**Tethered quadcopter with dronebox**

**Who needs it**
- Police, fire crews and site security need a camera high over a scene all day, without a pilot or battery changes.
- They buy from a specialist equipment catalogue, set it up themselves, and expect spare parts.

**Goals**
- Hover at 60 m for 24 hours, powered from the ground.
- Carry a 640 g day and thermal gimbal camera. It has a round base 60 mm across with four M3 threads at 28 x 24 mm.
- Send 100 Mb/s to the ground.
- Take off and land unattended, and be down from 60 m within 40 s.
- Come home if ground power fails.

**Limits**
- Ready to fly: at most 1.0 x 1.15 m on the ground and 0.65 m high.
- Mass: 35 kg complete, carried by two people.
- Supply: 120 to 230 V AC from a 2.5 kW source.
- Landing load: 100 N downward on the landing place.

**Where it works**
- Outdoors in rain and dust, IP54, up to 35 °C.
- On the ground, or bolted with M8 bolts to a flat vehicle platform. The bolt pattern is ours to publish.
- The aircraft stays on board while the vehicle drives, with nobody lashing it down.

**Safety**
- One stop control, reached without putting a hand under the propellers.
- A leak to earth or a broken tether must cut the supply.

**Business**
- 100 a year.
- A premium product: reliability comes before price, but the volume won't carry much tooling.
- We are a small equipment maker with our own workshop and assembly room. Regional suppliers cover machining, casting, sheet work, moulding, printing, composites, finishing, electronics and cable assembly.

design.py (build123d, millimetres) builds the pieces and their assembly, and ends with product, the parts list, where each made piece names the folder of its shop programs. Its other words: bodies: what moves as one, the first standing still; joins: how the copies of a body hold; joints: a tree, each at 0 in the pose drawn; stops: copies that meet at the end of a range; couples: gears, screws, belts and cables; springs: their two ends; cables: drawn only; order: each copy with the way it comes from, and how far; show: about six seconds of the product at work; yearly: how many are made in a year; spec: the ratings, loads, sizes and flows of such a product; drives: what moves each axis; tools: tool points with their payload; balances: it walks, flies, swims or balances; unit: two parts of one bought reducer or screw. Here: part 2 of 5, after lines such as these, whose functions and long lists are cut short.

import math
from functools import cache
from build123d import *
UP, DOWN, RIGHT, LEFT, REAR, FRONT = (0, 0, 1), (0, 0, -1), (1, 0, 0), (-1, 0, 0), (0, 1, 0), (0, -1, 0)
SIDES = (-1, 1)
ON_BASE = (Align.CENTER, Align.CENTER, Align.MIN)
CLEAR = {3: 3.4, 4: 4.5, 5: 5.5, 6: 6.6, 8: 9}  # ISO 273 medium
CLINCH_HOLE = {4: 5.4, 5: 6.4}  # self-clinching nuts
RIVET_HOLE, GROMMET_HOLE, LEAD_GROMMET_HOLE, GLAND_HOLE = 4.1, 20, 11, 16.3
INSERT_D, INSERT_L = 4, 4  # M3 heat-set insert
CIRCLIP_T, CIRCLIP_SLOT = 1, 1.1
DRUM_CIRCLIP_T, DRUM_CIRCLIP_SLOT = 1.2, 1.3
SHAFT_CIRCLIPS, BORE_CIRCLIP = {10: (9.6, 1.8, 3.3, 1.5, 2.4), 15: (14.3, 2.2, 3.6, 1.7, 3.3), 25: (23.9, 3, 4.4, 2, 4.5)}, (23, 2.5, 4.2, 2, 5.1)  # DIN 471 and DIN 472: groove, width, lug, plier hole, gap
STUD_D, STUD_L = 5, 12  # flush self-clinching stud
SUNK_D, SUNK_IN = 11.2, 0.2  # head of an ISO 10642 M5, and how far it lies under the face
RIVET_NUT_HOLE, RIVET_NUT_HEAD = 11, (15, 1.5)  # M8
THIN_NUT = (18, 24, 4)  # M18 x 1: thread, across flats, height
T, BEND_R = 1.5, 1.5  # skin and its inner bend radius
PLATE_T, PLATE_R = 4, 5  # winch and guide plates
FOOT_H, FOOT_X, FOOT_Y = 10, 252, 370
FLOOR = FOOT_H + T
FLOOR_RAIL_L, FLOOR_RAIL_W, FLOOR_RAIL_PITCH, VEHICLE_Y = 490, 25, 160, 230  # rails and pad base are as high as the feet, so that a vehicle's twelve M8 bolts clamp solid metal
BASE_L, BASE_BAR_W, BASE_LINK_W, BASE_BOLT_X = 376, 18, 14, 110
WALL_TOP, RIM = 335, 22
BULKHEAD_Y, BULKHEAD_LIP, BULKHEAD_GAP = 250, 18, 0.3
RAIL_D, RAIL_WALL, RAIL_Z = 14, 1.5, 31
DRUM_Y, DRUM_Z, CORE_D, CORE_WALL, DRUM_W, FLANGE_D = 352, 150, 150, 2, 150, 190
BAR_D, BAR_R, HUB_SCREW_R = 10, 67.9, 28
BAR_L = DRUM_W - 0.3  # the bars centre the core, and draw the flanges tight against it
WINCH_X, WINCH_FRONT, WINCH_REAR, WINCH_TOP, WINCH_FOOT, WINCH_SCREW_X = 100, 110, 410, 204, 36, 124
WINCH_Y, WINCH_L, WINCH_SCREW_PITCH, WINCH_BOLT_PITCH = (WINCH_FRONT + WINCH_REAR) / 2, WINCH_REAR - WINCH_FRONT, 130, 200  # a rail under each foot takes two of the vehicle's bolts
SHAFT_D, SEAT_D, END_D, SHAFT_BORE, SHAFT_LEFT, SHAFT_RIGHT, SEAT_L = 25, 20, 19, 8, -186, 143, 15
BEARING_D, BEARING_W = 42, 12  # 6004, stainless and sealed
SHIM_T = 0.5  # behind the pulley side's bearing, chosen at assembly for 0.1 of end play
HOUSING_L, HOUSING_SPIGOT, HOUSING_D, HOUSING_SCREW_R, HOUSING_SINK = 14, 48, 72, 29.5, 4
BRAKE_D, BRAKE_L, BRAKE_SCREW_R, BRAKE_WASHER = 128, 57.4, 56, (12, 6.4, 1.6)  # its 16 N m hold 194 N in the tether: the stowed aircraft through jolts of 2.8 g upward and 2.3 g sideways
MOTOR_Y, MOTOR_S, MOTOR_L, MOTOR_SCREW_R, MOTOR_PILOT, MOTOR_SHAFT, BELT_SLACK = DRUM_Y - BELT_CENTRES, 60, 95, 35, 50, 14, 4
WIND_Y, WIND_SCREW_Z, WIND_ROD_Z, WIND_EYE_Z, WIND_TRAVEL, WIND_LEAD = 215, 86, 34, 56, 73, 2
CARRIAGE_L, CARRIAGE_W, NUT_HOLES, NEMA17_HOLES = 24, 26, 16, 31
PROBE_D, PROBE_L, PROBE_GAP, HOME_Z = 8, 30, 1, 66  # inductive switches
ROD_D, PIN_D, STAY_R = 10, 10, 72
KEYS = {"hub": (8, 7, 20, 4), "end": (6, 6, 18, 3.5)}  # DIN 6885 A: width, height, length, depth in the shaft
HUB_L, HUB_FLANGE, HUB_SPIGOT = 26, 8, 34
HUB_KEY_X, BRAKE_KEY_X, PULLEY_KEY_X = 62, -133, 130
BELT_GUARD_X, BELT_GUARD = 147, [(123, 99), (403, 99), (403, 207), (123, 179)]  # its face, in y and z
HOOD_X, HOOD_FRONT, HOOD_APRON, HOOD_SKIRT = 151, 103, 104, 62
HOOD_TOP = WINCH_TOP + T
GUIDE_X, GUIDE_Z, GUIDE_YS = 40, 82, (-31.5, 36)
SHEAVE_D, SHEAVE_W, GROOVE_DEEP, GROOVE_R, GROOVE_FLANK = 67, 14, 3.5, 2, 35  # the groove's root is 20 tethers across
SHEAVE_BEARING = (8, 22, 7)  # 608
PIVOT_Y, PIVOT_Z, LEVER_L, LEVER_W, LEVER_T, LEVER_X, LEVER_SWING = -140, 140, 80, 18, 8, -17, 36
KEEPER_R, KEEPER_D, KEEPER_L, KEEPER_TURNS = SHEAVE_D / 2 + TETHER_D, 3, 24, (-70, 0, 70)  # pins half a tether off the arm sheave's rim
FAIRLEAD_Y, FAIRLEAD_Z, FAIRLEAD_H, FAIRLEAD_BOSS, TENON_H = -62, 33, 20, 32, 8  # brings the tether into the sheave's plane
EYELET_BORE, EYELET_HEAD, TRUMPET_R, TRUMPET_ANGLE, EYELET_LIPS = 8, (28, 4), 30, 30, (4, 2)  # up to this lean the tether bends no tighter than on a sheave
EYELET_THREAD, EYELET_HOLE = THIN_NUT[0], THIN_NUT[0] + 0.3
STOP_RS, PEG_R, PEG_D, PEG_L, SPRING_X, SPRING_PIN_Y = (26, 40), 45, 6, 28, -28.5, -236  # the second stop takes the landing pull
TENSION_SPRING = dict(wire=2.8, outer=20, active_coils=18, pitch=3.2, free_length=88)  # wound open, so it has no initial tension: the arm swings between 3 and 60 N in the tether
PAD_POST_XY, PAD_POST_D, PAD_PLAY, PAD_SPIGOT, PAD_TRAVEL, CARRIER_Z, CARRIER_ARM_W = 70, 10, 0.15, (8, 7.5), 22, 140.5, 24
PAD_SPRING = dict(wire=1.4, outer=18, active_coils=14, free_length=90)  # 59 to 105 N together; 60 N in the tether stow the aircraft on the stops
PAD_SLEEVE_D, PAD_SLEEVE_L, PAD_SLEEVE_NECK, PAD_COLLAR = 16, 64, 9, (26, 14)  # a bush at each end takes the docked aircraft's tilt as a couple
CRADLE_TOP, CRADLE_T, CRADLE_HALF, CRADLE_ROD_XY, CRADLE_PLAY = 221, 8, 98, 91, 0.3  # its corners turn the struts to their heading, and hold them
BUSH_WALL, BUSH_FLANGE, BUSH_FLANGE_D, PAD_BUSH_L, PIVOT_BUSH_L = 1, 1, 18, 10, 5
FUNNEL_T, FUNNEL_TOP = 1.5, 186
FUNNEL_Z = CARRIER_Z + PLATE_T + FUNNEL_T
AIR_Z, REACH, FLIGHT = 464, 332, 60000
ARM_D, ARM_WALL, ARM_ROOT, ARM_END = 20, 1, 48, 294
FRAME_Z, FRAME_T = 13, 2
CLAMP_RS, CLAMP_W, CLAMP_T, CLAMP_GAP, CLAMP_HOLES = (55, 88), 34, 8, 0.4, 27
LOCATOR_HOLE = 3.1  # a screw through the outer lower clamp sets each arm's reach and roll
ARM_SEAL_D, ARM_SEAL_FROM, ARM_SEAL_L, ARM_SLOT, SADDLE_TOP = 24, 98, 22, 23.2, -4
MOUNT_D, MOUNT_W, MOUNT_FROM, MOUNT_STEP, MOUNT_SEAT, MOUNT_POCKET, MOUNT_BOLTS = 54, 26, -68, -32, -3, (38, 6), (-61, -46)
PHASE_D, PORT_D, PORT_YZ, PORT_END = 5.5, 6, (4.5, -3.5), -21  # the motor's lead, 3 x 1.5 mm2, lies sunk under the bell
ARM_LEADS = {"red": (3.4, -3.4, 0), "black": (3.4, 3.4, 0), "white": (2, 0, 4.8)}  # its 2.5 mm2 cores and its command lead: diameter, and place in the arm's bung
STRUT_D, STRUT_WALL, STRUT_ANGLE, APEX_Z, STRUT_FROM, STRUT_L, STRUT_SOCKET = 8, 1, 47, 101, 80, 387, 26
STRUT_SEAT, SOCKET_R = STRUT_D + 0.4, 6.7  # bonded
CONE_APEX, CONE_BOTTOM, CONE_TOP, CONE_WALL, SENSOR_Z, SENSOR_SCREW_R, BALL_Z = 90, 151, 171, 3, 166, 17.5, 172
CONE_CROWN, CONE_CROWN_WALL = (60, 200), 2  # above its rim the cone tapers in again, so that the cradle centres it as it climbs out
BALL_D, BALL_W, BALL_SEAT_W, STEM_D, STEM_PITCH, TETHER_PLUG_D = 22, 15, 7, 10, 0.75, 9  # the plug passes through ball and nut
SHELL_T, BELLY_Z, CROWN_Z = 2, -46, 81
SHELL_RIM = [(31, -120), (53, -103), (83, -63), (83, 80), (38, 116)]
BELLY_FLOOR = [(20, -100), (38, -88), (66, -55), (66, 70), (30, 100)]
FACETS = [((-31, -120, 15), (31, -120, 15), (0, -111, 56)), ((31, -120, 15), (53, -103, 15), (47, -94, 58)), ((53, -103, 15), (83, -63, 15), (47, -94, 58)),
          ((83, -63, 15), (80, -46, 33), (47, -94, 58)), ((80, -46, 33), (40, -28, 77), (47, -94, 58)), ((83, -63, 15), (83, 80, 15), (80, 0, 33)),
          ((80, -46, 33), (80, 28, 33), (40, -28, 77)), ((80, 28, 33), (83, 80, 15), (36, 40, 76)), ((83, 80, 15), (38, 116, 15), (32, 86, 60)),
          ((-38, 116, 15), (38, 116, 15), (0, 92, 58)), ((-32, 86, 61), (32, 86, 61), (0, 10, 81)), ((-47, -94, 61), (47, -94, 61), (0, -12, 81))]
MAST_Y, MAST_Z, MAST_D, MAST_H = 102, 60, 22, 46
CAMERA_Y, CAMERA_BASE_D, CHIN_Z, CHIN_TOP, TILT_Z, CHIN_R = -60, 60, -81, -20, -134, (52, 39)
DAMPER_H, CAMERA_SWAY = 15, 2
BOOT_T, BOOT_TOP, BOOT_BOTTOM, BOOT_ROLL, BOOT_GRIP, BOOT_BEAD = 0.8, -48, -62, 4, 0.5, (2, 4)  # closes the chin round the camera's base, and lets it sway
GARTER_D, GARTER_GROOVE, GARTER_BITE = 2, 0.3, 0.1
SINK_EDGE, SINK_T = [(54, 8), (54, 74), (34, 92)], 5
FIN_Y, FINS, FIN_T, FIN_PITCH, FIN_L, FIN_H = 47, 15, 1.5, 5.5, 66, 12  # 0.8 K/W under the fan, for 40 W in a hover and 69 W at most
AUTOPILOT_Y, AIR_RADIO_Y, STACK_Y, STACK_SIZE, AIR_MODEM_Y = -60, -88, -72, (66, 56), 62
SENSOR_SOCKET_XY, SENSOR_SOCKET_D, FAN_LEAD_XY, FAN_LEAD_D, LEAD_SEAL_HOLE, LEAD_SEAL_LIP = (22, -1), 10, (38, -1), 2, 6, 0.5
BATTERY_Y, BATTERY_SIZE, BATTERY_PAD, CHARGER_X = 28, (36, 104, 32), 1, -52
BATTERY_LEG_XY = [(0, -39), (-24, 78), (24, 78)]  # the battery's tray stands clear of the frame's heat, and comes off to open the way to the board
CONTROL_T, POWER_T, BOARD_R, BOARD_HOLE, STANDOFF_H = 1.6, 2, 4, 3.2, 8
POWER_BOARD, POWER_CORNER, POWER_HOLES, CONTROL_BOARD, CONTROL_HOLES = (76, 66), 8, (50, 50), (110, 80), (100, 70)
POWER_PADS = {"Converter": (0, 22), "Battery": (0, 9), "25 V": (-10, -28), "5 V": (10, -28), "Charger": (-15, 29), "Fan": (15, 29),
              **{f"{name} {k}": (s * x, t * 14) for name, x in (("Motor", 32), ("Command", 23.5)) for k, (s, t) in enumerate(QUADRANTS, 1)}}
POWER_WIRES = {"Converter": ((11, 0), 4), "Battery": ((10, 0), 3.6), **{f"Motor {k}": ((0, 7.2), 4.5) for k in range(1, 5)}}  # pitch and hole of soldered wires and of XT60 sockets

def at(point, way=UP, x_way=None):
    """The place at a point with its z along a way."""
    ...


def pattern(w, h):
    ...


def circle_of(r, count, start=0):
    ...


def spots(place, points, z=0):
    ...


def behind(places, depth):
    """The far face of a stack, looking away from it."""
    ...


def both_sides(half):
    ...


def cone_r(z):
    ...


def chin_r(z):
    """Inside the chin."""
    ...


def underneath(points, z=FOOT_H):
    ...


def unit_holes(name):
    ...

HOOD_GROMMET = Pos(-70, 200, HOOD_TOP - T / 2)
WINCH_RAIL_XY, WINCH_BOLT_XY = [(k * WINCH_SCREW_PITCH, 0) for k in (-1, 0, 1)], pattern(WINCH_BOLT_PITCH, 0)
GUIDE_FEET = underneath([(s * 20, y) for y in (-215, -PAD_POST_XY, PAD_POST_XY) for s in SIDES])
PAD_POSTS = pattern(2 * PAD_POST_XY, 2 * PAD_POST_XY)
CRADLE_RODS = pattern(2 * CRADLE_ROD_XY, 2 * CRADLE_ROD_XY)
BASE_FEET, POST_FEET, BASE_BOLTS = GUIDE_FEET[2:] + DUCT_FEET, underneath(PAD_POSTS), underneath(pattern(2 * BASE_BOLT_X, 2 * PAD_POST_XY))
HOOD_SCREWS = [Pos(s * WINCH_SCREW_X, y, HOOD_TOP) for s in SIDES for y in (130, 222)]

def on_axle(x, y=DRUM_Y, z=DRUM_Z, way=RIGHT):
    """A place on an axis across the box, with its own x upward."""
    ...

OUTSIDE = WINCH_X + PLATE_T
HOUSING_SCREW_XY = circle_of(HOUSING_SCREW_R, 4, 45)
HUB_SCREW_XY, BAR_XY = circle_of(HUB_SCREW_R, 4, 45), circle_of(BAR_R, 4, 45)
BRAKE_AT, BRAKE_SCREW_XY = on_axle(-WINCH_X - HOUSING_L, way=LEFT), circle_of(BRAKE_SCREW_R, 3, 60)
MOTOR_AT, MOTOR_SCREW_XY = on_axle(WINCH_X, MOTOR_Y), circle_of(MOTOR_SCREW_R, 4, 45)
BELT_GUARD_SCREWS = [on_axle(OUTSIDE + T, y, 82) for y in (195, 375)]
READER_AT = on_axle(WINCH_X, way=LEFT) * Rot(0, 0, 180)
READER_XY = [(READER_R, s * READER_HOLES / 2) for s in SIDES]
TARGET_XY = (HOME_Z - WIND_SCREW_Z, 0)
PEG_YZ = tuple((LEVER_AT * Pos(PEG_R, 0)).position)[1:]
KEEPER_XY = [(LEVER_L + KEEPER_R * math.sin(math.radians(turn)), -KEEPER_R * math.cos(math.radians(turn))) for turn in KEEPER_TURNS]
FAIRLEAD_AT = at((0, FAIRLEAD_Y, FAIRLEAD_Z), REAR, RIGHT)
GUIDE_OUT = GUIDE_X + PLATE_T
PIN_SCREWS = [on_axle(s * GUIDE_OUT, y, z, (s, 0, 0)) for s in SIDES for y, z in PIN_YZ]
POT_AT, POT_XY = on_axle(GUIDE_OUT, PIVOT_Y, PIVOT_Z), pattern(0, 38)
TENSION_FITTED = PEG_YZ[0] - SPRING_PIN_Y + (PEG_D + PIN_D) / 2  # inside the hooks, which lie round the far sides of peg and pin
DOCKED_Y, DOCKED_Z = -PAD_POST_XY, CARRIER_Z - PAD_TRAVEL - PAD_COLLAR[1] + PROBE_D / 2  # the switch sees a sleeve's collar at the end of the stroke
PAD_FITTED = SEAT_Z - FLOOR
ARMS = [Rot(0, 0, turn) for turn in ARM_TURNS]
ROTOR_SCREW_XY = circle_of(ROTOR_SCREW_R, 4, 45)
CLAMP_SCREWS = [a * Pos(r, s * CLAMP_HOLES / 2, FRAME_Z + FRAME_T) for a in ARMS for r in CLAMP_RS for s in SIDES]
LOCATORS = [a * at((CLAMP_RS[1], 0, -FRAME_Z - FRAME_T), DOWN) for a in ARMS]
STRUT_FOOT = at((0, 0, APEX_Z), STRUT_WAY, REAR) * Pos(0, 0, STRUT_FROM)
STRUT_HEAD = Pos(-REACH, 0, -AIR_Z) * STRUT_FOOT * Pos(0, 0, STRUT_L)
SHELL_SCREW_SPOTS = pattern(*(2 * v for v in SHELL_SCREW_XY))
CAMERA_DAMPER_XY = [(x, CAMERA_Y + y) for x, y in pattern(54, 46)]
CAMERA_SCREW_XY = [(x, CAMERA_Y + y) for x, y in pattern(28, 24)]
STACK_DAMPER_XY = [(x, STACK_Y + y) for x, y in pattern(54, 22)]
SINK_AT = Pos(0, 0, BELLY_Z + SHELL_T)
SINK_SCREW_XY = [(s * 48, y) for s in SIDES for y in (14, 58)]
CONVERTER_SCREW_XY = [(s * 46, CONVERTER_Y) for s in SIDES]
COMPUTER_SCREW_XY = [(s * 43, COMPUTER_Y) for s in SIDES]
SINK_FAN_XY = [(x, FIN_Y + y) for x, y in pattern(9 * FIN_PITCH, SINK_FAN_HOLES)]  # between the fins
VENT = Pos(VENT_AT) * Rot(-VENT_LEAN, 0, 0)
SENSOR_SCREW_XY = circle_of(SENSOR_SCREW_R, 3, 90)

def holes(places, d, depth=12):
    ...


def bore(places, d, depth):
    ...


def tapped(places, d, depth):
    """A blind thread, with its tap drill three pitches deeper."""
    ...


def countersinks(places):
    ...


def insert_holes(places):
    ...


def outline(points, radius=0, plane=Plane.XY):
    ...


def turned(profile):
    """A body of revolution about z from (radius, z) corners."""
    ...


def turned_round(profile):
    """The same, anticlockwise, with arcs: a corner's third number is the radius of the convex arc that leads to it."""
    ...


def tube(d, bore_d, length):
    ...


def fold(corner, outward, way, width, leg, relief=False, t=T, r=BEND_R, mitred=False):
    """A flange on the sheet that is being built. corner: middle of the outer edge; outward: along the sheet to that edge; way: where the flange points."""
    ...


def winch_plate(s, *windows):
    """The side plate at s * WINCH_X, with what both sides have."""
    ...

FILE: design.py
def make_right_winch_plate():
    with BuildPart() as plate:
        add(winch_plate(1, [(245, 40), (360, 40), (360, 80), (245, 80)]))
        with BuildSketch(Plane(MOTOR_AT)):
            SlotCenterToCenter(BELT_SLACK, MOTOR_PILOT + 0.4, rotation=90)
            with Locations(*MOTOR_SCREW_XY):
                SlotCenterToCenter(BELT_SLACK, CLEAR[5], rotation=90)
        extrude(amount=PLATE_T, mode=Mode.SUBTRACT)
        holes(spots(READER_AT, READER_XY), 3, 5)
        holes(BELT_GUARD_SCREWS, 4, 7)
        holes([on_axle(WINCH_X, WIND_Y, HOME_Z)], PROBE_D + 0.2, 5)
    return plate.part


def make_winch_rail():
    """Under the floor, it ties a side plate's foot to the vehicle, so that the winch's weight and sway pass the skin by."""
    with BuildPart() as rail:
        Box(WINCH_L, FLOOR_RAIL_W, FOOT_H, align=ON_BASE)
        holes(spots(Pos(), WINCH_RAIL_XY), CLEAR[5])
        countersinks(underneath(WINCH_RAIL_XY, 0))
        holes(spots(Pos(), WINCH_BOLT_XY), 8)
    return rail.part


def make_belt_guard():
    corners = [Vector(BELT_GUARD_X, y, z) for y, z in BELT_GUARD]
    with BuildPart() as guard:
        extrude(outline(BELT_GUARD, plane=Plane.YZ.offset(BELT_GUARD_X)), T, dir=LEFT)
        for a, b, relief in zip(corners, corners[1:] + corners[:1], (T, 6 * T, T, T)):
            outward = (b - a).normalized().cross(Vector(RIGHT))
            fold((a + b) / 2 + outward * (T + BEND_R), outward, LEFT, (b - a).length - relief, BELT_GUARD_X - OUTSIDE - (0 if a is corners[0] else 1))
        a, b = corners[:2]
        fold((OUTSIDE, (a.Y + b.Y) / 2, a.Z - BEND_R), LEFT, DOWN, b.Y - a.Y - T, RIM + 1)
        holes(BELT_GUARD_SCREWS, CLEAR[4], 3)
    return guard.part


def make_winch_hood():
    rear = BULKHEAD_Y - 2
    with BuildPart() as hood:
        with Locations((0, (HOOD_FRONT + rear) / 2, HOOD_TOP - T / 2)):
            Box(2 * HOOD_X, rear - HOOD_FRONT, T)
        fold((0, HOOD_FRONT, HOOD_TOP), FRONT, DOWN, 2 * HOOD_X - 16, HOOD_APRON, relief=True)
        for s in SIDES:
            fold((s * HOOD_X, (HOOD_FRONT + 12 + rear) / 2, HOOD_TOP), (s, 0, 0), DOWN, rear - HOOD_FRONT - 12, HOOD_SKIRT, relief=True)
        holes(HOOD_SCREWS + unit_holes("Winch drive"), CLEAR[4], 3)
        holes([HOOD_GROMMET], GROMMET_HOLE, 3)
        holes([at((s * 50 + i * 11, HOOD_FRONT, 138 + k * 11), FRONT) for s in SIDES for i in range(-2, 3) for k in range(-1, 3)], 6, 3)
    return hood.part


def housing_profile(d, deep):
    seat, lip, spigot = BEARING_D / 2 - 0.01, 18.5, HOUSING_SPIGOT / 2  # N7 seat of a 6004
    return [(seat + 0.5, 0), (spigot - 0.5, 0), (spigot, 0.5), (spigot, PLATE_T), (d / 2 - 0.5, PLATE_T), (d / 2, PLATE_T + 0.5), (d / 2, HOUSING_L - 0.5), (d / 2 - 0.5, HOUSING_L),
            (lip, HOUSING_L), (lip, deep), (seat, deep), (seat, 0.5)]


def housing(d, deep):
    with BuildPart() as body:
        add(turned(housing_profile(d, deep)))
        screws = spots(Pos(), HOUSING_SCREW_XY, HOUSING_L)
        bore(screws, CLEAR[4], HOUSING_L - PLATE_T)
        bore(screws, 8, HOUSING_SINK)
    return body.part


def make_bearing_housing():
    return housing(HOUSING_D, BEARING_W + SHIM_T)


def make_brake_housing():
    with BuildPart() as body:
        add(housing(BRAKE_D, BEARING_W))
        holes(spots(Pos(), BRAKE_SCREW_XY, HOUSING_L), 6, HOUSING_L)
    return body.part


def shaft_end(s, tip):
    """From the tip to the middle diameter: pulley or brake seat, then the 6004 seat (k5)."""
    end, seat = END_D / 2 - 0.01, SEAT_D / 2 + 0.005
    step = WINCH_X + SEAT_L
    return [(r, s * z) for r, z in ((end - 0.5, tip), (end, tip - 0.5), (end, step), (seat - 0.3, step), (seat, step - 0.3), (seat, WINCH_X), (SHAFT_D / 2 - 0.5, WINCH_X), (SHAFT_D / 2 - 0.01, WINCH_X - 0.5))]


SHAFT_KEYS = [("hub", -HUB_KEY_X, SHAFT_D), ("hub", HUB_KEY_X, SHAFT_D), ("end", BRAKE_KEY_X, END_D), ("end", PULLEY_KEY_X, END_D)]
LEAD_HOLE_X, LEAD_HOLE_D, LEAD_HOLE_MOUTH = -38, 6, 8
DRUM_GROOVES = [s * (DRUM_W / 2 + PLATE_T + DRUM_CIRCLIP_SLOT / 2) - DRUM_CIRCLIP_SLOT / 2 for s in SIDES]


def key_place(kind, z, d):
    return at((d / 2 - KEYS[kind][3], 0, z), RIGHT, UP)


def lead_hole(place, depth):
    """The way of the tether's inner end, countersunk."""
    r, mouth = LEAD_HOLE_D / 2, LEAD_HOLE_MOUTH / 2
    with Locations(place):
        add(turned([(0, 0), (mouth, 0), (r, r - mouth), (r, -depth), (0, -depth)]), mode=Mode.SUBTRACT)


def make_drum_shaft():
    with BuildPart() as shaft:
        add(turned([(SHAFT_BORE / 2, SHAFT_LEFT), *shaft_end(-1, -SHAFT_LEFT), *shaft_end(1, SHAFT_RIGHT)[::-1], (SHAFT_BORE / 2, SHAFT_RIGHT)]))
        for kind, z, d in SHAFT_KEYS:
            with BuildSketch(Plane(key_place(kind, z, d))):
                SlotOverall(KEYS[kind][2], KEYS[kind][0])
            extrude(amount=d / 2, mode=Mode.SUBTRACT)
        with Locations(*[(0, 0, z) for z in DRUM_GROOVES]):
            add(tube(SHAFT_D + 2, SHAFT_CIRCLIPS[SHAFT_D][0], DRUM_CIRCLIP_SLOT), mode=Mode.SUBTRACT)
        lead_hole(at((SHAFT_D / 2, 0, LEAD_HOLE_X), RIGHT), SHAFT_D / 2)
    return shaft.part


HUB_D, HUB_BOSS, HUB_KEYWAY = 68, 44, 15.8
HUB_PROFILE = [(SHAFT_D / 2 + 0.5, -PLATE_T), (HUB_SPIGOT / 2 - 0.5, -PLATE_T), (HUB_SPIGOT / 2, 0.5 - PLATE_T), (HUB_SPIGOT / 2, 0), (HUB_D / 2, 0), (HUB_D / 2, HUB_FLANGE), (HUB_BOSS / 2, HUB_FLANGE),
               (HUB_BOSS / 2, HUB_L - 0.5), (HUB_BOSS / 2 - 0.5, HUB_L), (SHAFT_D / 2, HUB_L), (SHAFT_D / 2, 0.5 - PLATE_T)]


def make_drum_hub():
    with BuildPart() as hub:
        add(turned(HUB_PROFILE))
        Box(HUB_KEYWAY, KEYS["hub"][0], 2 * HUB_L, align=(Align.MIN, Align.CENTER, Align.CENTER), mode=Mode.SUBTRACT)
        holes(spots(Pos(), HUB_SCREW_XY), 4, HUB_FLANGE)
    return hub.part


def make_drum_flange():
    with BuildPart() as flange:
        with BuildSketch():
            Circle(FLANGE_D / 2)
            Circle(HUB_SPIGOT / 2 + 0.15, mode=Mode.SUBTRACT)
            with PolarLocations(52, 4):
                SlotOverall(56, 28, rotation=90, mode=Mode.SUBTRACT)  # air for the coil
        extrude(amount=PLATE_T)
        holes(spots(Pos(), HUB_SCREW_XY), CLEAR[4])
        holes(spots(Pos(), BAR_XY), CLEAR[5])
    return flange.part


CORE_HOLE_Z = DRUM_W / 2 + LEAD_HOLE_X


def make_drum_core():
    with BuildPart() as core:
        add(tube(CORE_D, CORE_D - 2 * CORE_WALL, DRUM_W))
        lead_hole(at((CORE_D / 2, 0, CORE_HOLE_Z), RIGHT), 2 * CORE_WALL)
    return core.part


ROD_THREAD = 12


def rod_profile(d, length):
    return [(0, 0), (d / 2 - 0.4, 0), (d / 2, 0.4), (d / 2, length - 0.4), (d / 2 - 0.4, length), (0, length)]


def rod(d, length, thread):
    """A spacer rod, tapped at both ends."""
    with BuildPart() as body:
        add(turned(rod_profile(d, length)))
        tapped([at((0, 0, 0), DOWN), Pos(0, 0, length)], thread, ROD_THREAD)
    return body.part


def make_drum_bar():
    return rod(BAR_D, BAR_L, 5)


def make_tie_rod():
    return rod(ROD_D, 2 * WINCH_X, 5)


def make_cross_pin():
    return rod(PIN_D, 2 * GUIDE_X, 4)


ROD_DROP, EYE_DROP, EYE_D, NUT_BORE, NUT_THREAD = WIND_SCREW_Z - WIND_ROD_Z, WIND_SCREW_Z - WIND_EYE_Z, 10, 10.5, 9
EYE_GRIP, TARGET_THREAD = 0.09, 10
SLEEVE_D, SLEEVE_L = 15, 2 * (WINCH_X - WIND_TRAVEL)  # its ends stop the carriage against the side plates
SLEEVE_PROFILE = [(ROD_D / 2 + 0.1, 0), (SLEEVE_D / 2 - 0.45, 0), (SLEEVE_D / 2 + 0.04, 0.5), (SLEEVE_D / 2 + 0.04, SLEEVE_L - 0.5), (SLEEVE_D / 2 - 0.45, SLEEVE_L), (ROD_D / 2 + 0.1, SLEEVE_L)]
SLEEVE_GROOVES = ((SLEEVE_L - CARRIAGE_L) / 2 - CIRCLIP_SLOT, (SLEEVE_L + CARRIAGE_L) / 2)


def make_carriage_sleeve():
    with BuildPart() as sleeve:
        add(turned(SLEEVE_PROFILE))
        with Locations(*[(0, 0, z) for z in SLEEVE_GROOVES]):
            add(tube(SLEEVE_D + 2, SHAFT_CIRCLIPS[SLEEVE_D][0], CIRCLIP_SLOT), mode=Mode.SUBTRACT)
    return sleeve.part


def make_level_wind_carriage():
    with BuildPart() as carriage:
        with BuildSketch():
            with Locations((-ROD_DROP / 2 + 1, 0)):
                RectangleRounded(ROD_DROP + CARRIAGE_W - 2, CARRIAGE_W, 6)
        extrude(amount=CARRIAGE_L)
        holes([Pos()], NUT_BORE, CARRIAGE_L)
        holes([Pos(-ROD_DROP, 0)], SLEEVE_D, CARRIAGE_L)
        tapped(behind(spots(Pos(), pattern(NUT_HOLES, 0)), 0), 3, NUT_THREAD)
        tapped([Pos(*TARGET_XY, CARRIAGE_L)], 4, TARGET_THREAD)
        holes([at((-EYE_DROP, 0, CARRIAGE_L / 2), REAR)], EYE_D - EYE_GRIP, CARRIAGE_W)
    return carriage.part


# Guides, tension arm and pad

def guide_plate(s):
    """The cheek at s * GUIDE_X, with its foot folded inward."""
    front, rear, low, high = SPRING_PIN_Y - 12, PAD_POST_XY + 12, GUIDE_Z + 16, PIVOT_Z + 16
    tail = [(rear, 34), (GUIDE_YS[1] + 22, 40), (GUIDE_YS[1] + 14, low)]  # under the tether, as the level wind swings it aside
    ear = [(DOCKED_Y + 22, low), (DOCKED_Y + 9, DOCKED_Z + 9), (DOCKED_Y - 20, DOCKED_Z + 9)]
    edge = [(front, FLOOR), (rear, FLOOR), *tail, *ear, (-108, high), (-172, high), (front, PEG_YZ[1] + 12)]
    plane = Plane.YZ.offset(s * GUIDE_X)
    with BuildPart() as plate:
        extrude(outline(edge, plane=plane), PLATE_T, dir=(s, 0, 0))
        extrude(outline([(-218, 38), (-82, 38), (-82, 80), (-140, 92), (-218, 92)], 8, plane), PLATE_T, dir=(s, 0, 0), mode=Mode.SUBTRACT)
        fold((s * GUIDE_OUT, (front + rear) / 2, FLOOR), DOWN, (-s, 0, 0), rear - front, WINCH_FOOT, t=PLATE_T, r=PLATE_R)
        with Locations(FAIRLEAD_AT * Pos(0, 0, PLATE_T / 2)):
            Box(2 * GUIDE_OUT, TENON_H + 0.3, PLATE_T + 0.3, mode=Mode.SUBTRACT)
        holes(GUIDE_FEET, CLINCH_HOLE[5], 7)
        holes(PIN_SCREWS, CLEAR[4], 5)
        holes([on_axle(0, PIVOT_Y, PIVOT_Z)], PIN_D + 2 * BUSH_WALL, GUIDE_OUT)
    return plate.part


def make_left_guide_plate():
    with BuildPart() as plate:
        add(guide_plate(-1))
        holes([on_axle(-GUIDE_X, y, GUIDE_Z) for y in GUIDE_YS], CLEAR[5], 5)
    return plate.part


def make_right_guide_plate():
    with BuildPart() as plate:
        add(guide_plate(1))
        holes(spots(POT_AT, POT_XY), 3, 5)
        holes([on_axle(GUIDE_X, DOCKED_Y, DOCKED_Z)], PROBE_D + 0.2, 5)
    return plate.part


def make_fairlead_plate():
    with BuildPart() as plate:
        with BuildSketch():
            Rectangle(2 * GUIDE_X, FAIRLEAD_H)
            Rectangle(2 * GUIDE_OUT, TENON_H)
            Circle(FAIRLEAD_BOSS / 2)
        extrude(amount=PLATE_T)
        holes([Pos()], EYELET_HOLE)
    return plate.part


SHEAVE_SEAT, SHEAVE_BORE = -SHEAVE_BEARING[2] / 2, SHEAVE_BEARING[1] - 0.09
SHEAVE_PROFILE = [(9.5, -SHEAVE_W / 2), (SHEAVE_D / 2 - 0.5, -SHEAVE_W / 2), (SHEAVE_D / 2, 0.5 - SHEAVE_W / 2), (SHEAVE_D / 2, SHEAVE_W / 2 - 0.5), (SHEAVE_D / 2 - 0.5, SHEAVE_W / 2),
                  (SHEAVE_BEARING[1] / 2 + 0.5, SHEAVE_W / 2), (SHEAVE_BORE / 2, SHEAVE_W / 2 - 0.5), (SHEAVE_BORE / 2, SHEAVE_SEAT), (9.5, SHEAVE_SEAT)]


def make_sheave():
    with BuildPart() as sheave:
        add(turned(SHEAVE_PROFILE))
        bore([Pos(0, 0, CIRCLIP_SLOT - SHEAVE_SEAT)], BORE_CIRCLIP[0], CIRCLIP_SLOT)
        flank = math.radians(GROOVE_FLANK)
        apex = SHEAVE_D / 2 - GROOVE_DEEP + GROOVE_R - GROOVE_R / math.sin(flank)
        with BuildSketch(Plane.XZ) as groove:
            Polygon((apex, 0), *[(apex + 8, s * 8 * math.tan(flank)) for s in SIDES], align=None)
            fillet(groove.vertices().sort_by(Axis.X)[0], GROOVE_R)
        revolve(axis=Axis.Z, mode=Mode.SUBTRACT)
    return sheave.part


def axle_profile(length):
    """A sleeve whose shoulder lies at z = 0, with a 608 seat."""
    seat, top = SHEAVE_BEARING[0] / 2, SHEAVE_BEARING[2] - 0.2
    return [(2.6, -length), (5.7, -length), (6, 0.3 - length), (6, 0), (seat, 0), (seat, top - 0.3), (seat - 0.3, top), (2.6, top)]


GUIDE_AXLE_L, LEVER_AXLE_L = GUIDE_X + SHEAVE_SEAT, SHEAVE_SEAT - LEVER_X - LEVER_T


def make_guide_axle():
    return turned(axle_profile(GUIDE_AXLE_L))


def make_arm_axle():
    return turned(axle_profile(LEVER_AXLE_L))


LEVER_PIN_D, LEVER_PIN_L = 3, 16  # along the arm, where its hole weakens the shaft least


def make_tension_arm():
    with BuildPart() as lever:
        with BuildSketch() as plan:
            with Locations((LEVER_L, 0)):
                Circle(KEEPER_R + 4)
            split(bisect_by=Plane.XZ.offset(-LEVER_W / 2))
            with Locations((LEVER_L / 2, 0)):
                SlotCenterToCenter(LEVER_L, LEVER_W)
            fillet(plan.vertices().filter_by(lambda v: LEVER_W < v.X < LEVER_L and v.Y < 0 or v.X > LEVER_L + KEEPER_R and v.Y > 1), 7)
        extrude(amount=LEVER_T)
        holes([Pos()], PIN_D)
        holes([Pos(PEG_R, 0)], PEG_D)
        holes([Pos(LEVER_L, 0)], CLEAR[5])
        holes(spots(Pos(), KEEPER_XY), KEEPER_D)
        bore([at((-LEVER_W / 2, 0, LEVER_T / 2), LEFT)], LEVER_PIN_D, LEVER_W + 1)
    return lever.part


CLIP_X, CLIP_T, CLIP_GROOVE = GUIDE_X - BUSH_FLANGE - 0.2, 1, 8  # DIN 6799
PIVOT_FROM, PIVOT_TO, PIVOT_D, POT_BORE = -GUIDE_OUT - 3, GUIDE_OUT + 16, PIN_D - 0.04, 8
PIVOT_END_D, PIVOT_STEP = POT_BORE - 0.04, GUIDE_OUT + 0.5
PIVOT_PROFILE = [(0, PIVOT_FROM), (PIVOT_D / 2 - 0.4, PIVOT_FROM), (PIVOT_D / 2, PIVOT_FROM + 0.4), (PIVOT_D / 2, PIVOT_STEP - 0.4), (PIVOT_D / 2 - 0.4, PIVOT_STEP),
                 (PIVOT_END_D / 2, PIVOT_STEP), (PIVOT_END_D / 2, PIVOT_TO - 0.4), (PIVOT_END_D / 2 - 0.4, PIVOT_TO), (0, PIVOT_TO)]


def make_pivot_shaft():
    with BuildPart() as shaft:
        add(turned(PIVOT_PROFILE))
        with Locations(*[(0, 0, s * (CLIP_X - CLIP_T / 2) - (CLIP_T + 0.05) / 2) for s in SIDES]):
            add(tube(PIN_D + 2, CLIP_GROOVE, CLIP_T + 0.05), mode=Mode.SUBTRACT)
        holes([at((0, 0, LEVER_X + LEVER_T / 2), RIGHT)], LEVER_PIN_D)
    return shaft.part


PAD_POST_L, PAD_STOP, PAD_POST_R = CARRIER_Z + PAD_SLEEVE_NECK + BUSH_FLANGE - FLOOR, PAD_FITTED - PAD_TRAVEL, (PAD_POST_D - PAD_PLAY) / 2
SPIGOT_R, SPIGOT_THREAD = PAD_SPIGOT[0] / 2 - 0.02, 18

PAD_POST_PROFILE = [(0, -PAD_SPIGOT[1]), (SPIGOT_R - 0.4, -PAD_SPIGOT[1]), (SPIGOT_R, 0.4 - PAD_SPIGOT[1]), (SPIGOT_R, 0), (7, 0), (7, PAD_STOP),
                    (PAD_POST_R, PAD_STOP), (PAD_POST_R, PAD_POST_L - 0.5), (PAD_POST_R - 0.5, PAD_POST_L), (0, PAD_POST_L)]


def make_pad_post():
    with BuildPart() as post:
        add(turned(PAD_POST_PROFILE))
        tapped([at((0, 0, -PAD_SPIGOT[1]), DOWN)], 5, SPIGOT_THREAD)
        tapped([Pos(0, 0, PAD_POST_L)], 5, ROD_THREAD)
    return post.part


def pad_sleeve_profile():
    """From the mouth of the neck to that of the barrel; the carrier lies on z = 0."""
    seat, neck, collar, barrel, low = PAD_POST_D / 2 + BUSH_WALL, THIN_NUT[0] / 2 - 0.02, PAD_COLLAR[0] / 2, PAD_SLEEVE_D / 2, -PAD_COLLAR[1]
    return [(seat, PAD_SLEEVE_NECK - 0.4), (seat + 0.4, PAD_SLEEVE_NECK), (neck - 0.7, PAD_SLEEVE_NECK), (neck, PAD_SLEEVE_NECK - 0.7), (neck, 0), (collar, 0), (collar, low), (barrel, low),
            (barrel, 0.4 - PAD_SLEEVE_L), (barrel - 0.4, -PAD_SLEEVE_L), (seat + 0.4, -PAD_SLEEVE_L), (seat, 0.4 - PAD_SLEEVE_L)]


def make_pad_sleeve():
    return turned(pad_sleeve_profile())


def make_pad_base():
    """Under the floor, it spaces the posts and ties them to the guides, the ducts and the vehicle, so that the landing pull and the aircraft's sway pass the skin by."""
    with BuildPart() as base:
        with BuildSketch() as plan:
            with GridLocations(0, 2 * PAD_POST_XY, 1, 2):
                Rectangle(BASE_L, BASE_BAR_W)
            with GridLocations(2 * PAD_POST_XY, 0, 2, 1):
                Rectangle(BASE_LINK_W, 2 * PAD_POST_XY)
            fillet(plan.vertices(), 6)
        extrude(amount=FOOT_H)
        holes(BASE_FEET, CLEAR[5])
        holes(POST_FEET, PAD_SPIGOT[0])
        countersinks([p * Pos(0, 0, FOOT_H) for p in BASE_FEET + POST_FEET])
        holes(BASE_BOLTS, 8)
    return base.part


def make_pad_carrier():
    with BuildPart() as carrier:
        with BuildSketch() as plan:
            Circle(40)
            for turn in (45, -45):
                SlotCenterToCenter(2 * PAD_POST_XY * math.sqrt(2), CARRIER_ARM_W, rotation=turn)
            fillet(plan.vertices().filter_by(lambda v: math.hypot(v.X, v.Y) < 41 and min(abs(v.X), abs(v.Y)) > 1), 10)
            for turn in (45, -45):
                SlotCenterToCenter(2 * CRADLE_ROD_XY * math.sqrt(2), 16, rotation=turn)
            with Locations(*PAD_POSTS):
                Circle(THIN_NUT[0])
        extrude(amount=PLATE_T)
        holes(spots(Pos(), PAD_POSTS), THIN_NUT[0])
        holes(spots(Pos(), CRADLE_RODS), CLEAR[5])
        holes([Pos()], EYELET_HOLE)
    return carrier.part


CRADLE_ROD_L = CRADLE_TOP - CRADLE_T - CARRIER_Z - PLATE_T
STRUT_LEAN = math.atan(1 / (math.sqrt(2) * math.tan(math.radians(STRUT_ANGLE))))  # from the upright, seen along a side of the cradle
CRADLE_OPENING = round(2 * ((CRADLE_TOP - APEX_Z) * math.tan(STRUT_LEAN) + (STRUT_D / 2 + CRADLE_PLAY) / math.cos(STRUT_LEAN)), 1)


def make_cradle():
    with BuildPart() as cradle:
        with BuildSketch():
            RectangleRounded(2 * CRADLE_HALF, 2 * CRADLE_HALF, CRADLE_HALF - CRADLE_ROD_XY)
            RectangleRounded(CRADLE_OPENING, CRADLE_OPENING, 2, mode=Mode.SUBTRACT)
        extrude(amount=CRADLE_T)
        holes(spots(Pos(), CRADLE_RODS), CLEAR[5])
    return cradle.part


def make_cradle_rod():
    return rod(ROD_D, CRADLE_ROD_L, 5)


FUNNEL_BEND = 5


def funnel_line():
    """The inside of the funnel, from its floor's hole to the rim."""
    with BuildLine() as line:
        FilletPolyline((EYELET_HOLE / 2, 0), (cone_r(FUNNEL_Z), 0), (cone_r(FUNNEL_TOP), FUNNEL_TOP - FUNNEL_Z), radius=FUNNEL_BEND)
    return line.wire()


def make_funnel():
    with BuildPart() as funnel:
        with BuildSketch(Plane.XZ):
            make_face(funnel_line().offset_2d(FUNNEL_T, Kind.INTERSECTION, Side.RIGHT).edges())
        revolve(axis=Axis.Z)
    return funnel.part


def eyelet_profile():
    """The head bears on z = 0. Lip, trumpet and tail lip run into each other without a corner."""
    (lip, tail), (head_d, top), throat, shank = EYELET_LIPS, EYELET_HEAD, EYELET_BORE / 2, EYELET_THREAD / 2
    sin, cos = (f(math.radians(TRUMPET_ANGLE)) for f in (math.sin, math.cos))
    mouth_r, mouth_z = throat + TRUMPET_R * (1 - cos), top - lip * (1 - sin)
    end = mouth_z - TRUMPET_R * sin - tail
    return [(shank - 0.7, end), (shank, end + 0.7), (shank, 0), (head_d / 2, 0), (head_d / 2, top - 1), (head_d / 2 - 1, top),
            (mouth_r + lip * cos, top), (mouth_r, mouth_z, lip), (throat, end + tail, TRUMPET_R), (throat + tail, end, tail)]


def make_eyelet():
    return turned_round(eyelet_profile())


def make_pad_spring():
    return tube(PAD_SPRING["outer"], PAD_SPRING["outer"] - 2 * PAD_SPRING["wire"], PAD_FITTED)


def make_tension_spring():
    return tube(TENSION_SPRING["outer"], TENSION_SPRING["outer"] - 2 * TENSION_SPRING["wire"], TENSION_FITTED)


# Aircraft

def rim_sketch(points, z, inset=0):
    with BuildSketch(Plane.XY.offset(z)) as sketch:
        Polygon(*both_sides(points), align=None)
        if inset:
            offset(amount=-inset, kind=Kind.INTERSECTION)
    return sketch.sketch


@cache
def canopy(inset):
    """The upper shell's body: the rim's prism, cut back to its facets."""
    with BuildPart() as body:
        extrude(rim_sketch(SHELL_RIM, -FRAME_Z, inset), CROWN_Z + FRAME_Z - inset, dir=UP)
        for corners in FACETS:
            for s in SIDES if corners[0][0] > 0 else (1,):
                a, b, c = (Vector(s * x, y, z) for x, y, z in corners)
                normal = (b - a).cross(c - a).normalized()
                normal *= math.copysign(1, normal.dot(a))
                split(bisect_by=Plane(a - normal * inset, z_dir=normal), keep=Keep.BOTTOM)
    return body.part


def make_upper_shell():
    with BuildPart() as shell:
        add(canopy(0))
        extrude(rim_sketch(SHELL_RIM, -FRAME_Z - 4, -2), 7, dir=UP)  # drip skirt
        extrude(rim_sketch(SHELL_RIM, -FRAME_Z - 4, -0.5), 4, dir=UP, mode=Mode.SUBTRACT)
        with Locations((0, MAST_Y, 14)):
            Cylinder(MAST_D / 2 + 1, MAST_Z - 14, align=ON_BASE)
        add(canopy(SHELL_T), mode=Mode.SUBTRACT)
        with Locations((0, MAST_Y, MAST_Z - 4)):
            Cylinder(MAST_D / 2 + 1, 4, align=ON_BASE)
        bore([Pos(0, MAST_Y, MAST_Z - 4)], MAST_D - 3, 32)
        bore([Pos(0, MAST_Y, CROWN_Z)], MAST_D + 2, CROWN_Z - MAST_Z)
        holes([Pos(0, MAST_Y, MAST_Z)], 8.3, 5)
        holes([VENT], 4, 3)
        for x, y in SHELL_SCREW_SPOTS:  # bosses
            with BuildSketch(Plane.XY.offset(-FRAME_Z)):
                with Locations((x, y)):
                    Circle(4.5)
                    with Locations((math.copysign(4, x), 0)):
                        Rectangle(8, 9)
            extrude(amount=12)
        insert_holes(underneath(SHELL_SCREW_SPOTS, -FRAME_Z))
        for arm in ARMS:
            with BuildSketch(Plane(arm * at((90, 0, -ARM_D / 2), RIGHT, UP))):
                SlotCenterToCenter(ARM_D, ARM_SLOT)
            extrude(amount=40, mode=Mode.SUBTRACT)
    return shell.part


@cache
def belly(inset):
    """The lower shell's body, with the chin that hides the camera's base."""
    with BuildPart() as body:
        extrude(rim_sketch(SHELL_RIM, -FRAME_Z, inset), 13, dir=DOWN)
        loft([rim_sketch(SHELL_RIM, -FRAME_Z - 13, inset), rim_sketch(BELLY_FLOOR, BELLY_Z + inset, inset / 2)], ruled=True)
        with Locations((0, CAMERA_Y, CHIN_Z + CAMERA_SWAY)):
            Cone(CHIN_R[1] - inset, CHIN_R[0] - inset, CHIN_TOP - CHIN_Z - CAMERA_SWAY, align=ON_BASE)
    return body.part


def make_lower_shell():
    with BuildPart() as shell:
        add(belly(0))
        add(belly(SHELL_T), mode=Mode.SUBTRACT)
        with BuildPart(mode=Mode.PRIVATE) as bosses:
            with Locations(*[(x, y, -FRAME_Z - FRAME_T) for x, y in SHELL_SCREW_SPOTS]):
                Cylinder(5.5, 30, align=(Align.CENTER, Align.CENTER, Align.MAX))
            add(belly(SHELL_T / 2), mode=Mode.INTERSECT)
        add(bosses.part)
        holes(spots(Pos(), SHELL_SCREW_SPOTS, -20), CLEAR[3])
        bore(spots(Pos(), SHELL_SCREW_SPOTS, -21), 6.5, 30)
        with BuildPart(mode=Mode.PRIVATE) as saddles:  # close the canopy's slots under the arms
            with PolarLocations(ARM_SEAL_FROM + ARM_SEAL_L / 2, 4, 45):
                Box(2 * ARM_SEAL_L, ARM_SLOT - 0.6, 2 * FRAME_Z)
            extrude(rim_sketch(SHELL_RIM, -FRAME_Z), FRAME_Z + SADDLE_TOP, dir=UP, mode=Mode.INTERSECT)
            extrude(rim_sketch(SHELL_RIM, -FRAME_Z, SHELL_T), FRAME_Z, dir=UP, mode=Mode.SUBTRACT)
            holes([a * at((ARM_SEAL_FROM, 0, 0), RIGHT) for a in ARMS], ARM_SLOT, 2 * ARM_SEAL_L)
        add(saddles.part)
        with Locations(SINK_AT * Pos(0, FIN_Y)):
            Box(FINS * FIN_PITCH - 2, FIN_L + 2, 3 * SHELL_T, mode=Mode.SUBTRACT)
        holes(spots(SINK_AT, SINK_SCREW_XY), CLEAR[3], 4)
        holes([Pos(0, 0, BELLY_Z)], TETHER_PLUG_D + 0.3, 4)  # tether socket
        holes([Pos(*SENSOR_SOCKET_XY, BELLY_Z)], SENSOR_SOCKET_D + 0.3, 4)
        holes([Pos(*FAN_LEAD_XY, BELLY_Z)], LEAD_SEAL_HOLE, 4)
    return shell.part


GARTER_R, GARTER_Z = CAMERA_BASE_D / 2 - BOOT_GRIP + BOOT_BEAD[0] - GARTER_GROOVE + GARTER_D / 2, BOOT_TOP - BOOT_BEAD[1] / 2


def make_chin_boot():
    """A rolling fold: its skirt is bonded into the chin, and a garter spring clamps its bead on the camera's base."""
    bead = CAMERA_BASE_D / 2 - BOOT_GRIP
    with BuildPart() as boot:
        with BuildSketch(Plane.XZ):
            for wall, thick, mode in ((0, 0, Mode.ADD), (BOOT_T, BOOT_BEAD[0], Mode.SUBTRACT)):
                floor, neck = BOOT_BOTTOM + wall, BOOT_TOP - BOOT_BEAD[1] - 2 * thick
                with BuildSketch(mode=mode) as section:
                    Polygon((bead + thick, BOOT_TOP), (bead + thick, neck), (CAMERA_BASE_D / 2 + 2.5 + wall, floor), *[(chin_r(z) - 0.05 - wall, z) for z in (floor, BOOT_TOP)], align=None)
                    fillet(section.vertices().group_by(Axis.Y)[0], BOOT_ROLL - wall)
            with Locations((GARTER_R, GARTER_Z)):
                Circle(GARTER_D / 2, mode=Mode.SUBTRACT)
        revolve(axis=Axis.Z)
    return boot.part


def make_lower_frame_plate():
    with BuildPart() as plate:
        extrude(outline(both_sides([(44, -96), (79, -58), (79, 64), (52, 88)]), 5), FRAME_T, dir=UP)
        holes(CLAMP_SCREWS + LOCATORS + spots(Pos(), SHELL_SCREW_SPOTS + CAMERA_DAMPER_XY + pattern(*POWER_HOLES)), CLEAR[3], 20)
        holes(spots(Pos(), CAMERA_SCREW_XY), 7)
        holes([Pos(0, CAMERA_Y)], LEAD_GROMMET_HOLE)
        with BuildSketch():
            with Locations((0, 13)):
                RectangleRounded(36, 62, 8)
        extrude(amount=FRAME_T, mode=Mode.SUBTRACT)
    return plate.part


STRAP_W, STRAP_T = 16, 1
BATTERY_STOP_D = 6
BATTERY_STOP_XY = [(0, BATTERY_Y + s * (BATTERY_SIZE[1] + BATTERY_STOP_D + 0.6) / 2) for s in SIDES]


def make_upper_frame_plate():
    edge = [(44, -88), (78, -56), (78, -36), (67, -30), (67, 30), (78, 36), (78, 58), (48, 88)]
    with BuildPart() as plate:
        extrude(outline(both_sides(edge), 4), FRAME_T, dir=UP)
        holes(CLAMP_SCREWS + spots(Pos(), STACK_DAMPER_XY + BATTERY_LEG_XY), CLEAR[3], 20)
        holes(spots(Pos(), CAMERA_SCREW_XY), 7)
        with BuildSketch() as window:  # the board is plugged, and lifted out, through it
            Rectangle(POWER_BOARD[0] + 2, POWER_BOARD[1] + 2)
            chamfer(window.vertices(), POWER_CORNER)
            fillet(window.vertices(), 4)
        extrude(amount=FRAME_T, mode=Mode.SUBTRACT)
    return plate.part


def make_battery_tray():
    half, (_, nose), (ear_x, ear_y) = BATTERY_SIZE[0] / 2, BATTERY_LEG_XY[0], BATTERY_LEG_XY[2]
    edge = [(5, nose - 4), (half, BATTERY_Y - BATTERY_SIZE[1] / 2), (half, ear_y - 16), (ear_x + 5, ear_y - 4), (ear_x + 5, ear_y + 10)]
    with BuildPart() as tray:
        extrude(outline(both_sides(edge), 4), FRAME_T, dir=UP)
        holes(spots(Pos(), BATTERY_LEG_XY + BATTERY_STOP_XY), CLEAR[3])
    return tray.part


def make_damper_plate():
    with BuildPart() as plate:
        with BuildSketch():
            with Locations((0, CAMERA_Y)):
                RectangleRounded(66, 58, 6)
                Circle(6, mode=Mode.SUBTRACT)
        extrude(amount=FRAME_T)
        holes(spots(Pos(), CAMERA_DAMPER_XY + CAMERA_SCREW_XY), CLEAR[3])
    return plate.part


def make_stack_plate():
    with BuildPart() as plate:
        with BuildSketch():
            with Locations((0, STACK_Y)):
                RectangleRounded(*STACK_SIZE, 12)
        extrude(amount=FRAME_T)
        holes(spots(Pos(), STACK_DAMPER_XY), CLEAR[3])
    return plate.part


def make_arm_clamp():
    with BuildPart() as clamp:
        with BuildSketch() as face:
            with Locations((0, CLAMP_GAP / 2)):
                Rectangle(CLAMP_W, FRAME_Z - CLAMP_GAP / 2, align=(Align.CENTER, Align.MIN))
            chamfer(face.vertices(), 0.5)
            Circle(ARM_D / 2, mode=Mode.SUBTRACT)
        extrude(amount=CLAMP_T)
        holes([at((x, 0, CLAMP_T / 2), REAR) for x, _ in pattern(CLAMP_HOLES, 0)], CLEAR[3], FRAME_Z)
        holes([at((0, 0, CLAMP_T / 2), REAR)], 3, FRAME_Z)
    return clamp.part


def make_arm():
    with BuildPart() as arm:
        add(tube(ARM_D, ARM_D - 2 * ARM_WALL, ARM_END - ARM_ROOT))
        holes([at((0, 0, REACH + u - ARM_ROOT), RIGHT) for u in MOUNT_BOLTS], CLEAR[3])
        bore([at((-ARM_D / 2, 0, CLAMP_RS[1] - ARM_ROOT), LEFT)], LOCATOR_HOLE, 2 * ARM_WALL)
    return arm.part


MOUNT_BORE, MOUNT_CENTRE = ARM_D + 0.1, 12


def make_motor_mount():
    with BuildPart() as mount:
        with BuildSketch(Plane.XY.offset(-FRAME_Z)) as plan:
            Circle(MOUNT_D / 2)
            with Locations((MOUNT_FROM / 2, 0)):
                RectangleRounded(-MOUNT_FROM, MOUNT_W, 2)
            fillet(plan.vertices().filter_by(lambda v: -30 < v.X < -10 and abs(v.Y) > 1), 9)
        extrude(amount=2 * FRAME_Z)
        with Locations((MOUNT_STEP, 0, MOUNT_SEAT)):
            Box(2 * MOUNT_D, 2 * MOUNT_D, 2 * FRAME_Z, align=(Align.MIN, Align.CENTER, Align.MIN), mode=Mode.SUBTRACT)
        bore([at((0, 0, -FRAME_Z), DOWN)], *MOUNT_POCKET)
        bore([at((MOUNT_FROM, 0, 0), LEFT)], MOUNT_BORE, ARM_END - REACH - MOUNT_FROM)
        bore([at((MOUNT_FROM, *PORT_YZ), LEFT)], PORT_D, PORT_END - MOUNT_FROM)
        holes(spots(Pos(), ROTOR_SCREW_XY + [(u, 0) for u in MOUNT_BOLTS]), CLEAR[3], FRAME_Z)
        holes([Pos()], MOUNT_CENTRE, FRAME_Z)
    return mount.part


def make_strut():
    return tube(STRUT_D, STRUT_D - 2 * STRUT_WALL, STRUT_L)


def make_strut_shoe():
    with BuildPart() as shoe:
        with BuildSketch(Plane.XY.offset(-FRAME_Z)):
            with Locations((MOUNT_FROM + 32, 0)):
                RectangleRounded(62, 18, 6)
        extrude(amount=-9)
        chamfer(shoe.edges().group_by(Axis.Z)[0], 2)
        with Locations(STRUT_HEAD * Pos(0, 0, -STRUT_SOCKET)):
            Cylinder(SOCKET_R, STRUT_SOCKET + 2.5, align=ON_BASE)
        bore([STRUT_HEAD], STRUT_SEAT, STRUT_SOCKET + 1)
        insert_holes([Pos(u, 0, -FRAME_Z) for u in MOUNT_BOLTS])
    return shoe.part


def make_landing_cone():
    lift, (crown_r, crown_z) = CONE_WALL / math.cos(math.radians(STRUT_ANGLE)), CONE_CROWN
    feet = [Pos(0, 0, -CONE_BOTTOM) * a * STRUT_FOOT for a in ARMS]
    outside = [(cone_r(CONE_BOTTOM), CONE_BOTTOM), (cone_r(CONE_TOP), CONE_TOP), CONE_CROWN]
    section = [(14, CONE_BOTTOM), *outside, (crown_r - CONE_CROWN_WALL, crown_z), (cone_r(CONE_TOP + 1 - lift), CONE_TOP + 1),
               (cone_r(CONE_BOTTOM + CONE_WALL - lift), CONE_BOTTOM + CONE_WALL), (25, CONE_BOTTOM + CONE_WALL), (22.5, SENSOR_Z), (11.5, SENSOR_Z)]
    with BuildPart() as cone:
        with Locations(*[f * Pos(0, 0, -3) for f in feet]):
            Cylinder(SOCKET_R, STRUT_SOCKET + 6, align=ON_BASE)
            Box(2 * SOCKET_R, 6, STRUT_SOCKET + 6, align=(Align.CENTER, Align.MAX, Align.MIN))  # web down to the wall
        add(turned([(r, z - CONE_BOTTOM) for r, z in ((0, CONE_BOTTOM), *[(r - 1, z) for r, z in outside], (0, crown_z))]), mode=Mode.INTERSECT)  # nothing stands out of the crown
        add(turned([(r, z - CONE_BOTTOM) for r, z in section]))
        bore([f * Pos(0, 0, 2 * STRUT_SOCKET) for f in feet], STRUT_SEAT, 2 * STRUT_SOCKET)
        insert_holes(spots(Pos(), SENSOR_SCREW_XY, SENSOR_Z - CONE_BOTTOM))
        holes(spots(Pos(), circle_of(45, 4)), 5)  # drains
    return cone.part


STEM_TIP, STEM_TOP, STEM_COLLAR, STEM_NECK, STEM_RELIEF = -14, 13.5, 13, 8.8, 1.5
STEM_THROAT, BELL_D, BELL_ANGLE, SOCKET_D, SOCKET_L = 4.2, 10, 60, 7, 13  # the bared aramid is splayed in the conical socket and potted, as a wedge
STEM_PROFILE = [(BELL_D / 2, STEM_TIP), (STEM_COLLAR / 2 - 0.3, STEM_TIP), (STEM_COLLAR / 2, STEM_TIP + 0.3), (STEM_COLLAR / 2, -BALL_W / 2), (STEM_D / 2, -BALL_W / 2),
                (STEM_D / 2, BALL_W / 2 - STEM_RELIEF), (STEM_NECK / 2, BALL_W / 2 - STEM_RELIEF), (STEM_NECK / 2, BALL_W / 2), (STEM_D / 2, BALL_W / 2), (STEM_D / 2, STEM_TOP - 0.5),
                (STEM_D / 2 - 0.5, STEM_TOP), (SOCKET_D / 2, STEM_TOP), (STEM_THROAT / 2, STEM_TOP - SOCKET_L),
                (STEM_THROAT / 2, STEM_TIP + (BELL_D - STEM_THROAT) / 2 / math.tan(math.radians(BELL_ANGLE / 2)))]


def make_anchor_stem():
    return turned(STEM_PROFILE)


def make_heat_sink():
    with BuildPart() as sink:
        extrude(outline(both_sides(SINK_EDGE), 4), SINK_T, dir=UP)
        with BuildSketch():
            with Locations((0, FIN_Y)), GridLocations(FIN_PITCH, 0, FINS, 1):
                Rectangle(FIN_T, FIN_L)
        extrude(amount=-FIN_H)
        holes(spots(Pos(), SINK_SCREW_XY + CONVERTER_SCREW_XY + COMPUTER_SCREW_XY + SINK_FAN_XY), 3)
    return sink.part


def make_distribution_board():
    with BuildPart() as board:
        with BuildSketch() as plan:
            Rectangle(*POWER_BOARD)
            chamfer(plan.vertices(), POWER_CORNER)
        extrude(amount=POWER_T)
        holes(spots(Pos(), pattern(*POWER_HOLES)), BOARD_HOLE)
        for name, (pitch, d) in POWER_WIRES.items():
            holes(spots(Pos(*POWER_PADS[name]), pattern(*pitch)), d)
    return board.part


def make_control_board():
    with BuildPart() as board:
        with BuildSketch():
            RectangleRounded(*CONTROL_BOARD, BOARD_R)
        extrude(amount=CONTROL_T)
        holes(spots(Pos(), pattern(*CONTROL_HOLES)), BOARD_HOLE)
    return board.part


# Standard parts

BUTTON_HEADS = {3: (5.7, 1.65, 2), 4: (7.6, 2.2, 2.5), 5: (9.5, 2.75, 3), 6: (10.5, 3.3, 4)}  # ISO 7380: across, high, key
CAP_HEADS = {3: (5.5, 3, 2.5), 4: (7, 4, 3), 5: (8.5, 5, 4), 6: (10, 6, 5)}  # ISO 4762


def hexagon(af, z, height, mode=Mode.ADD):
    with BuildSketch(Plane.XY.offset(z)) as sketch:
        RegularPolygon(af / 2, 6, major_radius=False)
    extrude(sketch.sketch, height, mode=mode)


@cache
def make_screw(d, length, cap=False):
    across, high, key = (CAP_HEADS if cap else BUTTON_HEADS)[d]
    crown = [(across / 2, 0.9 * high), (0.45 * across, high)] if cap else [(across / 2, 0.15 * high), (0.44 * across, 0.5 * high), (0.3 * across, high)]
    with BuildPart() as screw:
        add(turned([(0, -length), (0.38 * d, -length), (d / 2, 0.12 * d - length), (d / 2, 0), (across / 2, 0), *crown, (0, high)]))
        hexagon(key, high, -0.55 * high, Mode.SUBTRACT)
    return screw.part


@cache
def make_sunk_screw(d, length):
    with BuildPart() as screw:
        add(turned([(0, -length), (0.38 * d, -length), (d / 2, 0.12 * d - length), (d / 2, (d - SUNK_D) / 2), (SUNK_D / 2, 0), (0, 0)]))
        hexagon(0.6 * d, 0, -0.44 * d, Mode.SUBTRACT)
    return screw.part


@cache
def make_set_screw(d, length):
    with BuildPart() as screw:
        add(turned([(0, -length), (0.38 * d, -length), (d / 2, 0.12 * d - length), (d / 2, 0), (0, 0)]))
        hexagon(d / 2, 0, -0.4 * length, Mode.SUBTRACT)
    return screw.part


@cache
def make_nut(d, af, height):
    with BuildPart() as nut:
        hexagon(af, 0, height)
        holes([Pos()], d, height)
    return nut.part


@cache
def make_lock_nut(d, af, height, collar):
    with BuildPart() as nut:
        hexagon(af, 0, height)
        Cylinder(0.47 * af, collar, align=ON_BASE)
        holes([Pos()], d, collar)
    return nut.part


@cache
def make_clinch_nut(d):
    body, shank = {4: 7.9, 5: 8.7}[d] / 2, CLINCH_HOLE[d] / 2
    return turned([(d / 2, -0.9), (shank, -0.9), (shank, 0), (body, 0), (body, 2), (d / 2, 2)])


def make_stud():
    r = STUD_D / 2
    return turned([(0, 0), (r, 0), (r, STUD_L - 0.6), (r - 0.6, STUD_L), (0, STUD_L)])


def make_rivet():
    return turned([(0, 1.7), (2.2, 1.5), (4.2, 0.6), (4.2, 0), (2, 0), (2, -2 * T), (2.7, -2 * T), (2.9, -2 * T - 1.6), (2.1, -2 * T - 4), (0, -2 * T - 5)])


def make_rivet_nut():
    (head_d, head_t), r = RIVET_NUT_HEAD, RIVET_NUT_HOLE / 2
    return turned([(4, head_t), (head_d / 2, head_t), (head_d / 2, 0), (r, 0), (r, -T), (7, -T), (7, -T - 2), (r - 0.05, -T - 2.5), (r - 0.05, -19), (0, -19), (0, -17), (4, -17)])


def make_insert():
    return turned([(1.5, 0), (INSERT_D / 2, 0), (INSERT_D / 2, -INSERT_L), (1.5, -INSERT_L)])


def make_foot():
    return turned([(2.15, 0), (10, 0), (8.5, FOOT_H), (4.5, FOOT_H), (4.5, 2.8), (2.15, 2.8)])


def make_rail_plug():
    r = RAIL_D / 2
    return turned([(0, 2), (r - 1.5, 2), (r, 1), (r, 0), (r - RAIL_WALL + 0.04, 0), (r - RAIL_WALL + 0.04, -8), (r - RAIL_WALL - 0.6, -9), (3.5, -9), (3.5, -1), (0, -1)])


def make_grommet(hole=GROMMET_HOLE, bore_d=15, lip=1.2, groove=T):
    r, z = hole / 2, groove / 2
    return turned([(bore_d / 2, -3), (r + lip - 1, -3), (r + lip, -2), (r + lip, -z), (r, -z), (r, z), (r + lip, z), (r + lip, 2), (r + lip - 1, 3), (bore_d / 2, 3)])


def make_gland():
    with BuildPart() as gland:
        add(turned([(4.5, -8), (8, -8), (8, 0), (7.6, 0), (7.6, 7), (9.5, 7), (9.5, 19), (7, 22), (4.5, 22)]))
        hexagon(19, 0, 3.5)
        hexagon(19, 7, 9)
        holes([Pos()], 9, 23)
    return gland.part


def make_bush(d, length):
    r, flange = d / 2 + BUSH_WALL, BUSH_FLANGE_D / 2
    return turned([(d / 2, 0), (flange, 0), (flange, BUSH_FLANGE), (r, BUSH_FLANGE), (r, length - 0.8), (r - 0.3, length), (d / 2, length)])


def make_arm_bung():
    r = ARM_D / 2 - ARM_WALL + 0.15
    with BuildPart() as bung:
        add(turned([(0, -2), (ARM_D / 2, -2), (ARM_D / 2, 0), (r, 0), (r, 4), (r - 0.8, 5), (0, 5)]))
        for d, across, up in ARM_LEADS.values():
            holes([Pos(across, up)], d)
    return bung.part


def make_e_clip():
    r = CLIP_GROOVE / 2
    with BuildPart() as clip:
        add(tube(2 * CLIP_GROOVE, CLIP_GROOVE, CLIP_T))
        extrude(outline([(0, 0.87 * r), (2.3 * r, 1.2 * r), (2.3 * r, -1.2 * r), (0, -0.87 * r)]), CLIP_T, dir=UP, mode=Mode.SUBTRACT)
    return clip.part


def make_spring_pin(d, length):
    r, wall = d / 2, d / 5
    with BuildPart() as pin:
        add(turned([(r - wall, 0), (r - wall / 2, 0), (r, -wall), (r, wall - length), (r - wall / 2, -length), (r - wall, -length)]))
        with Locations((0, -r, -length / 2)):
            Box(0.12 * d, d, length, mode=Mode.SUBTRACT)
    return pin.part
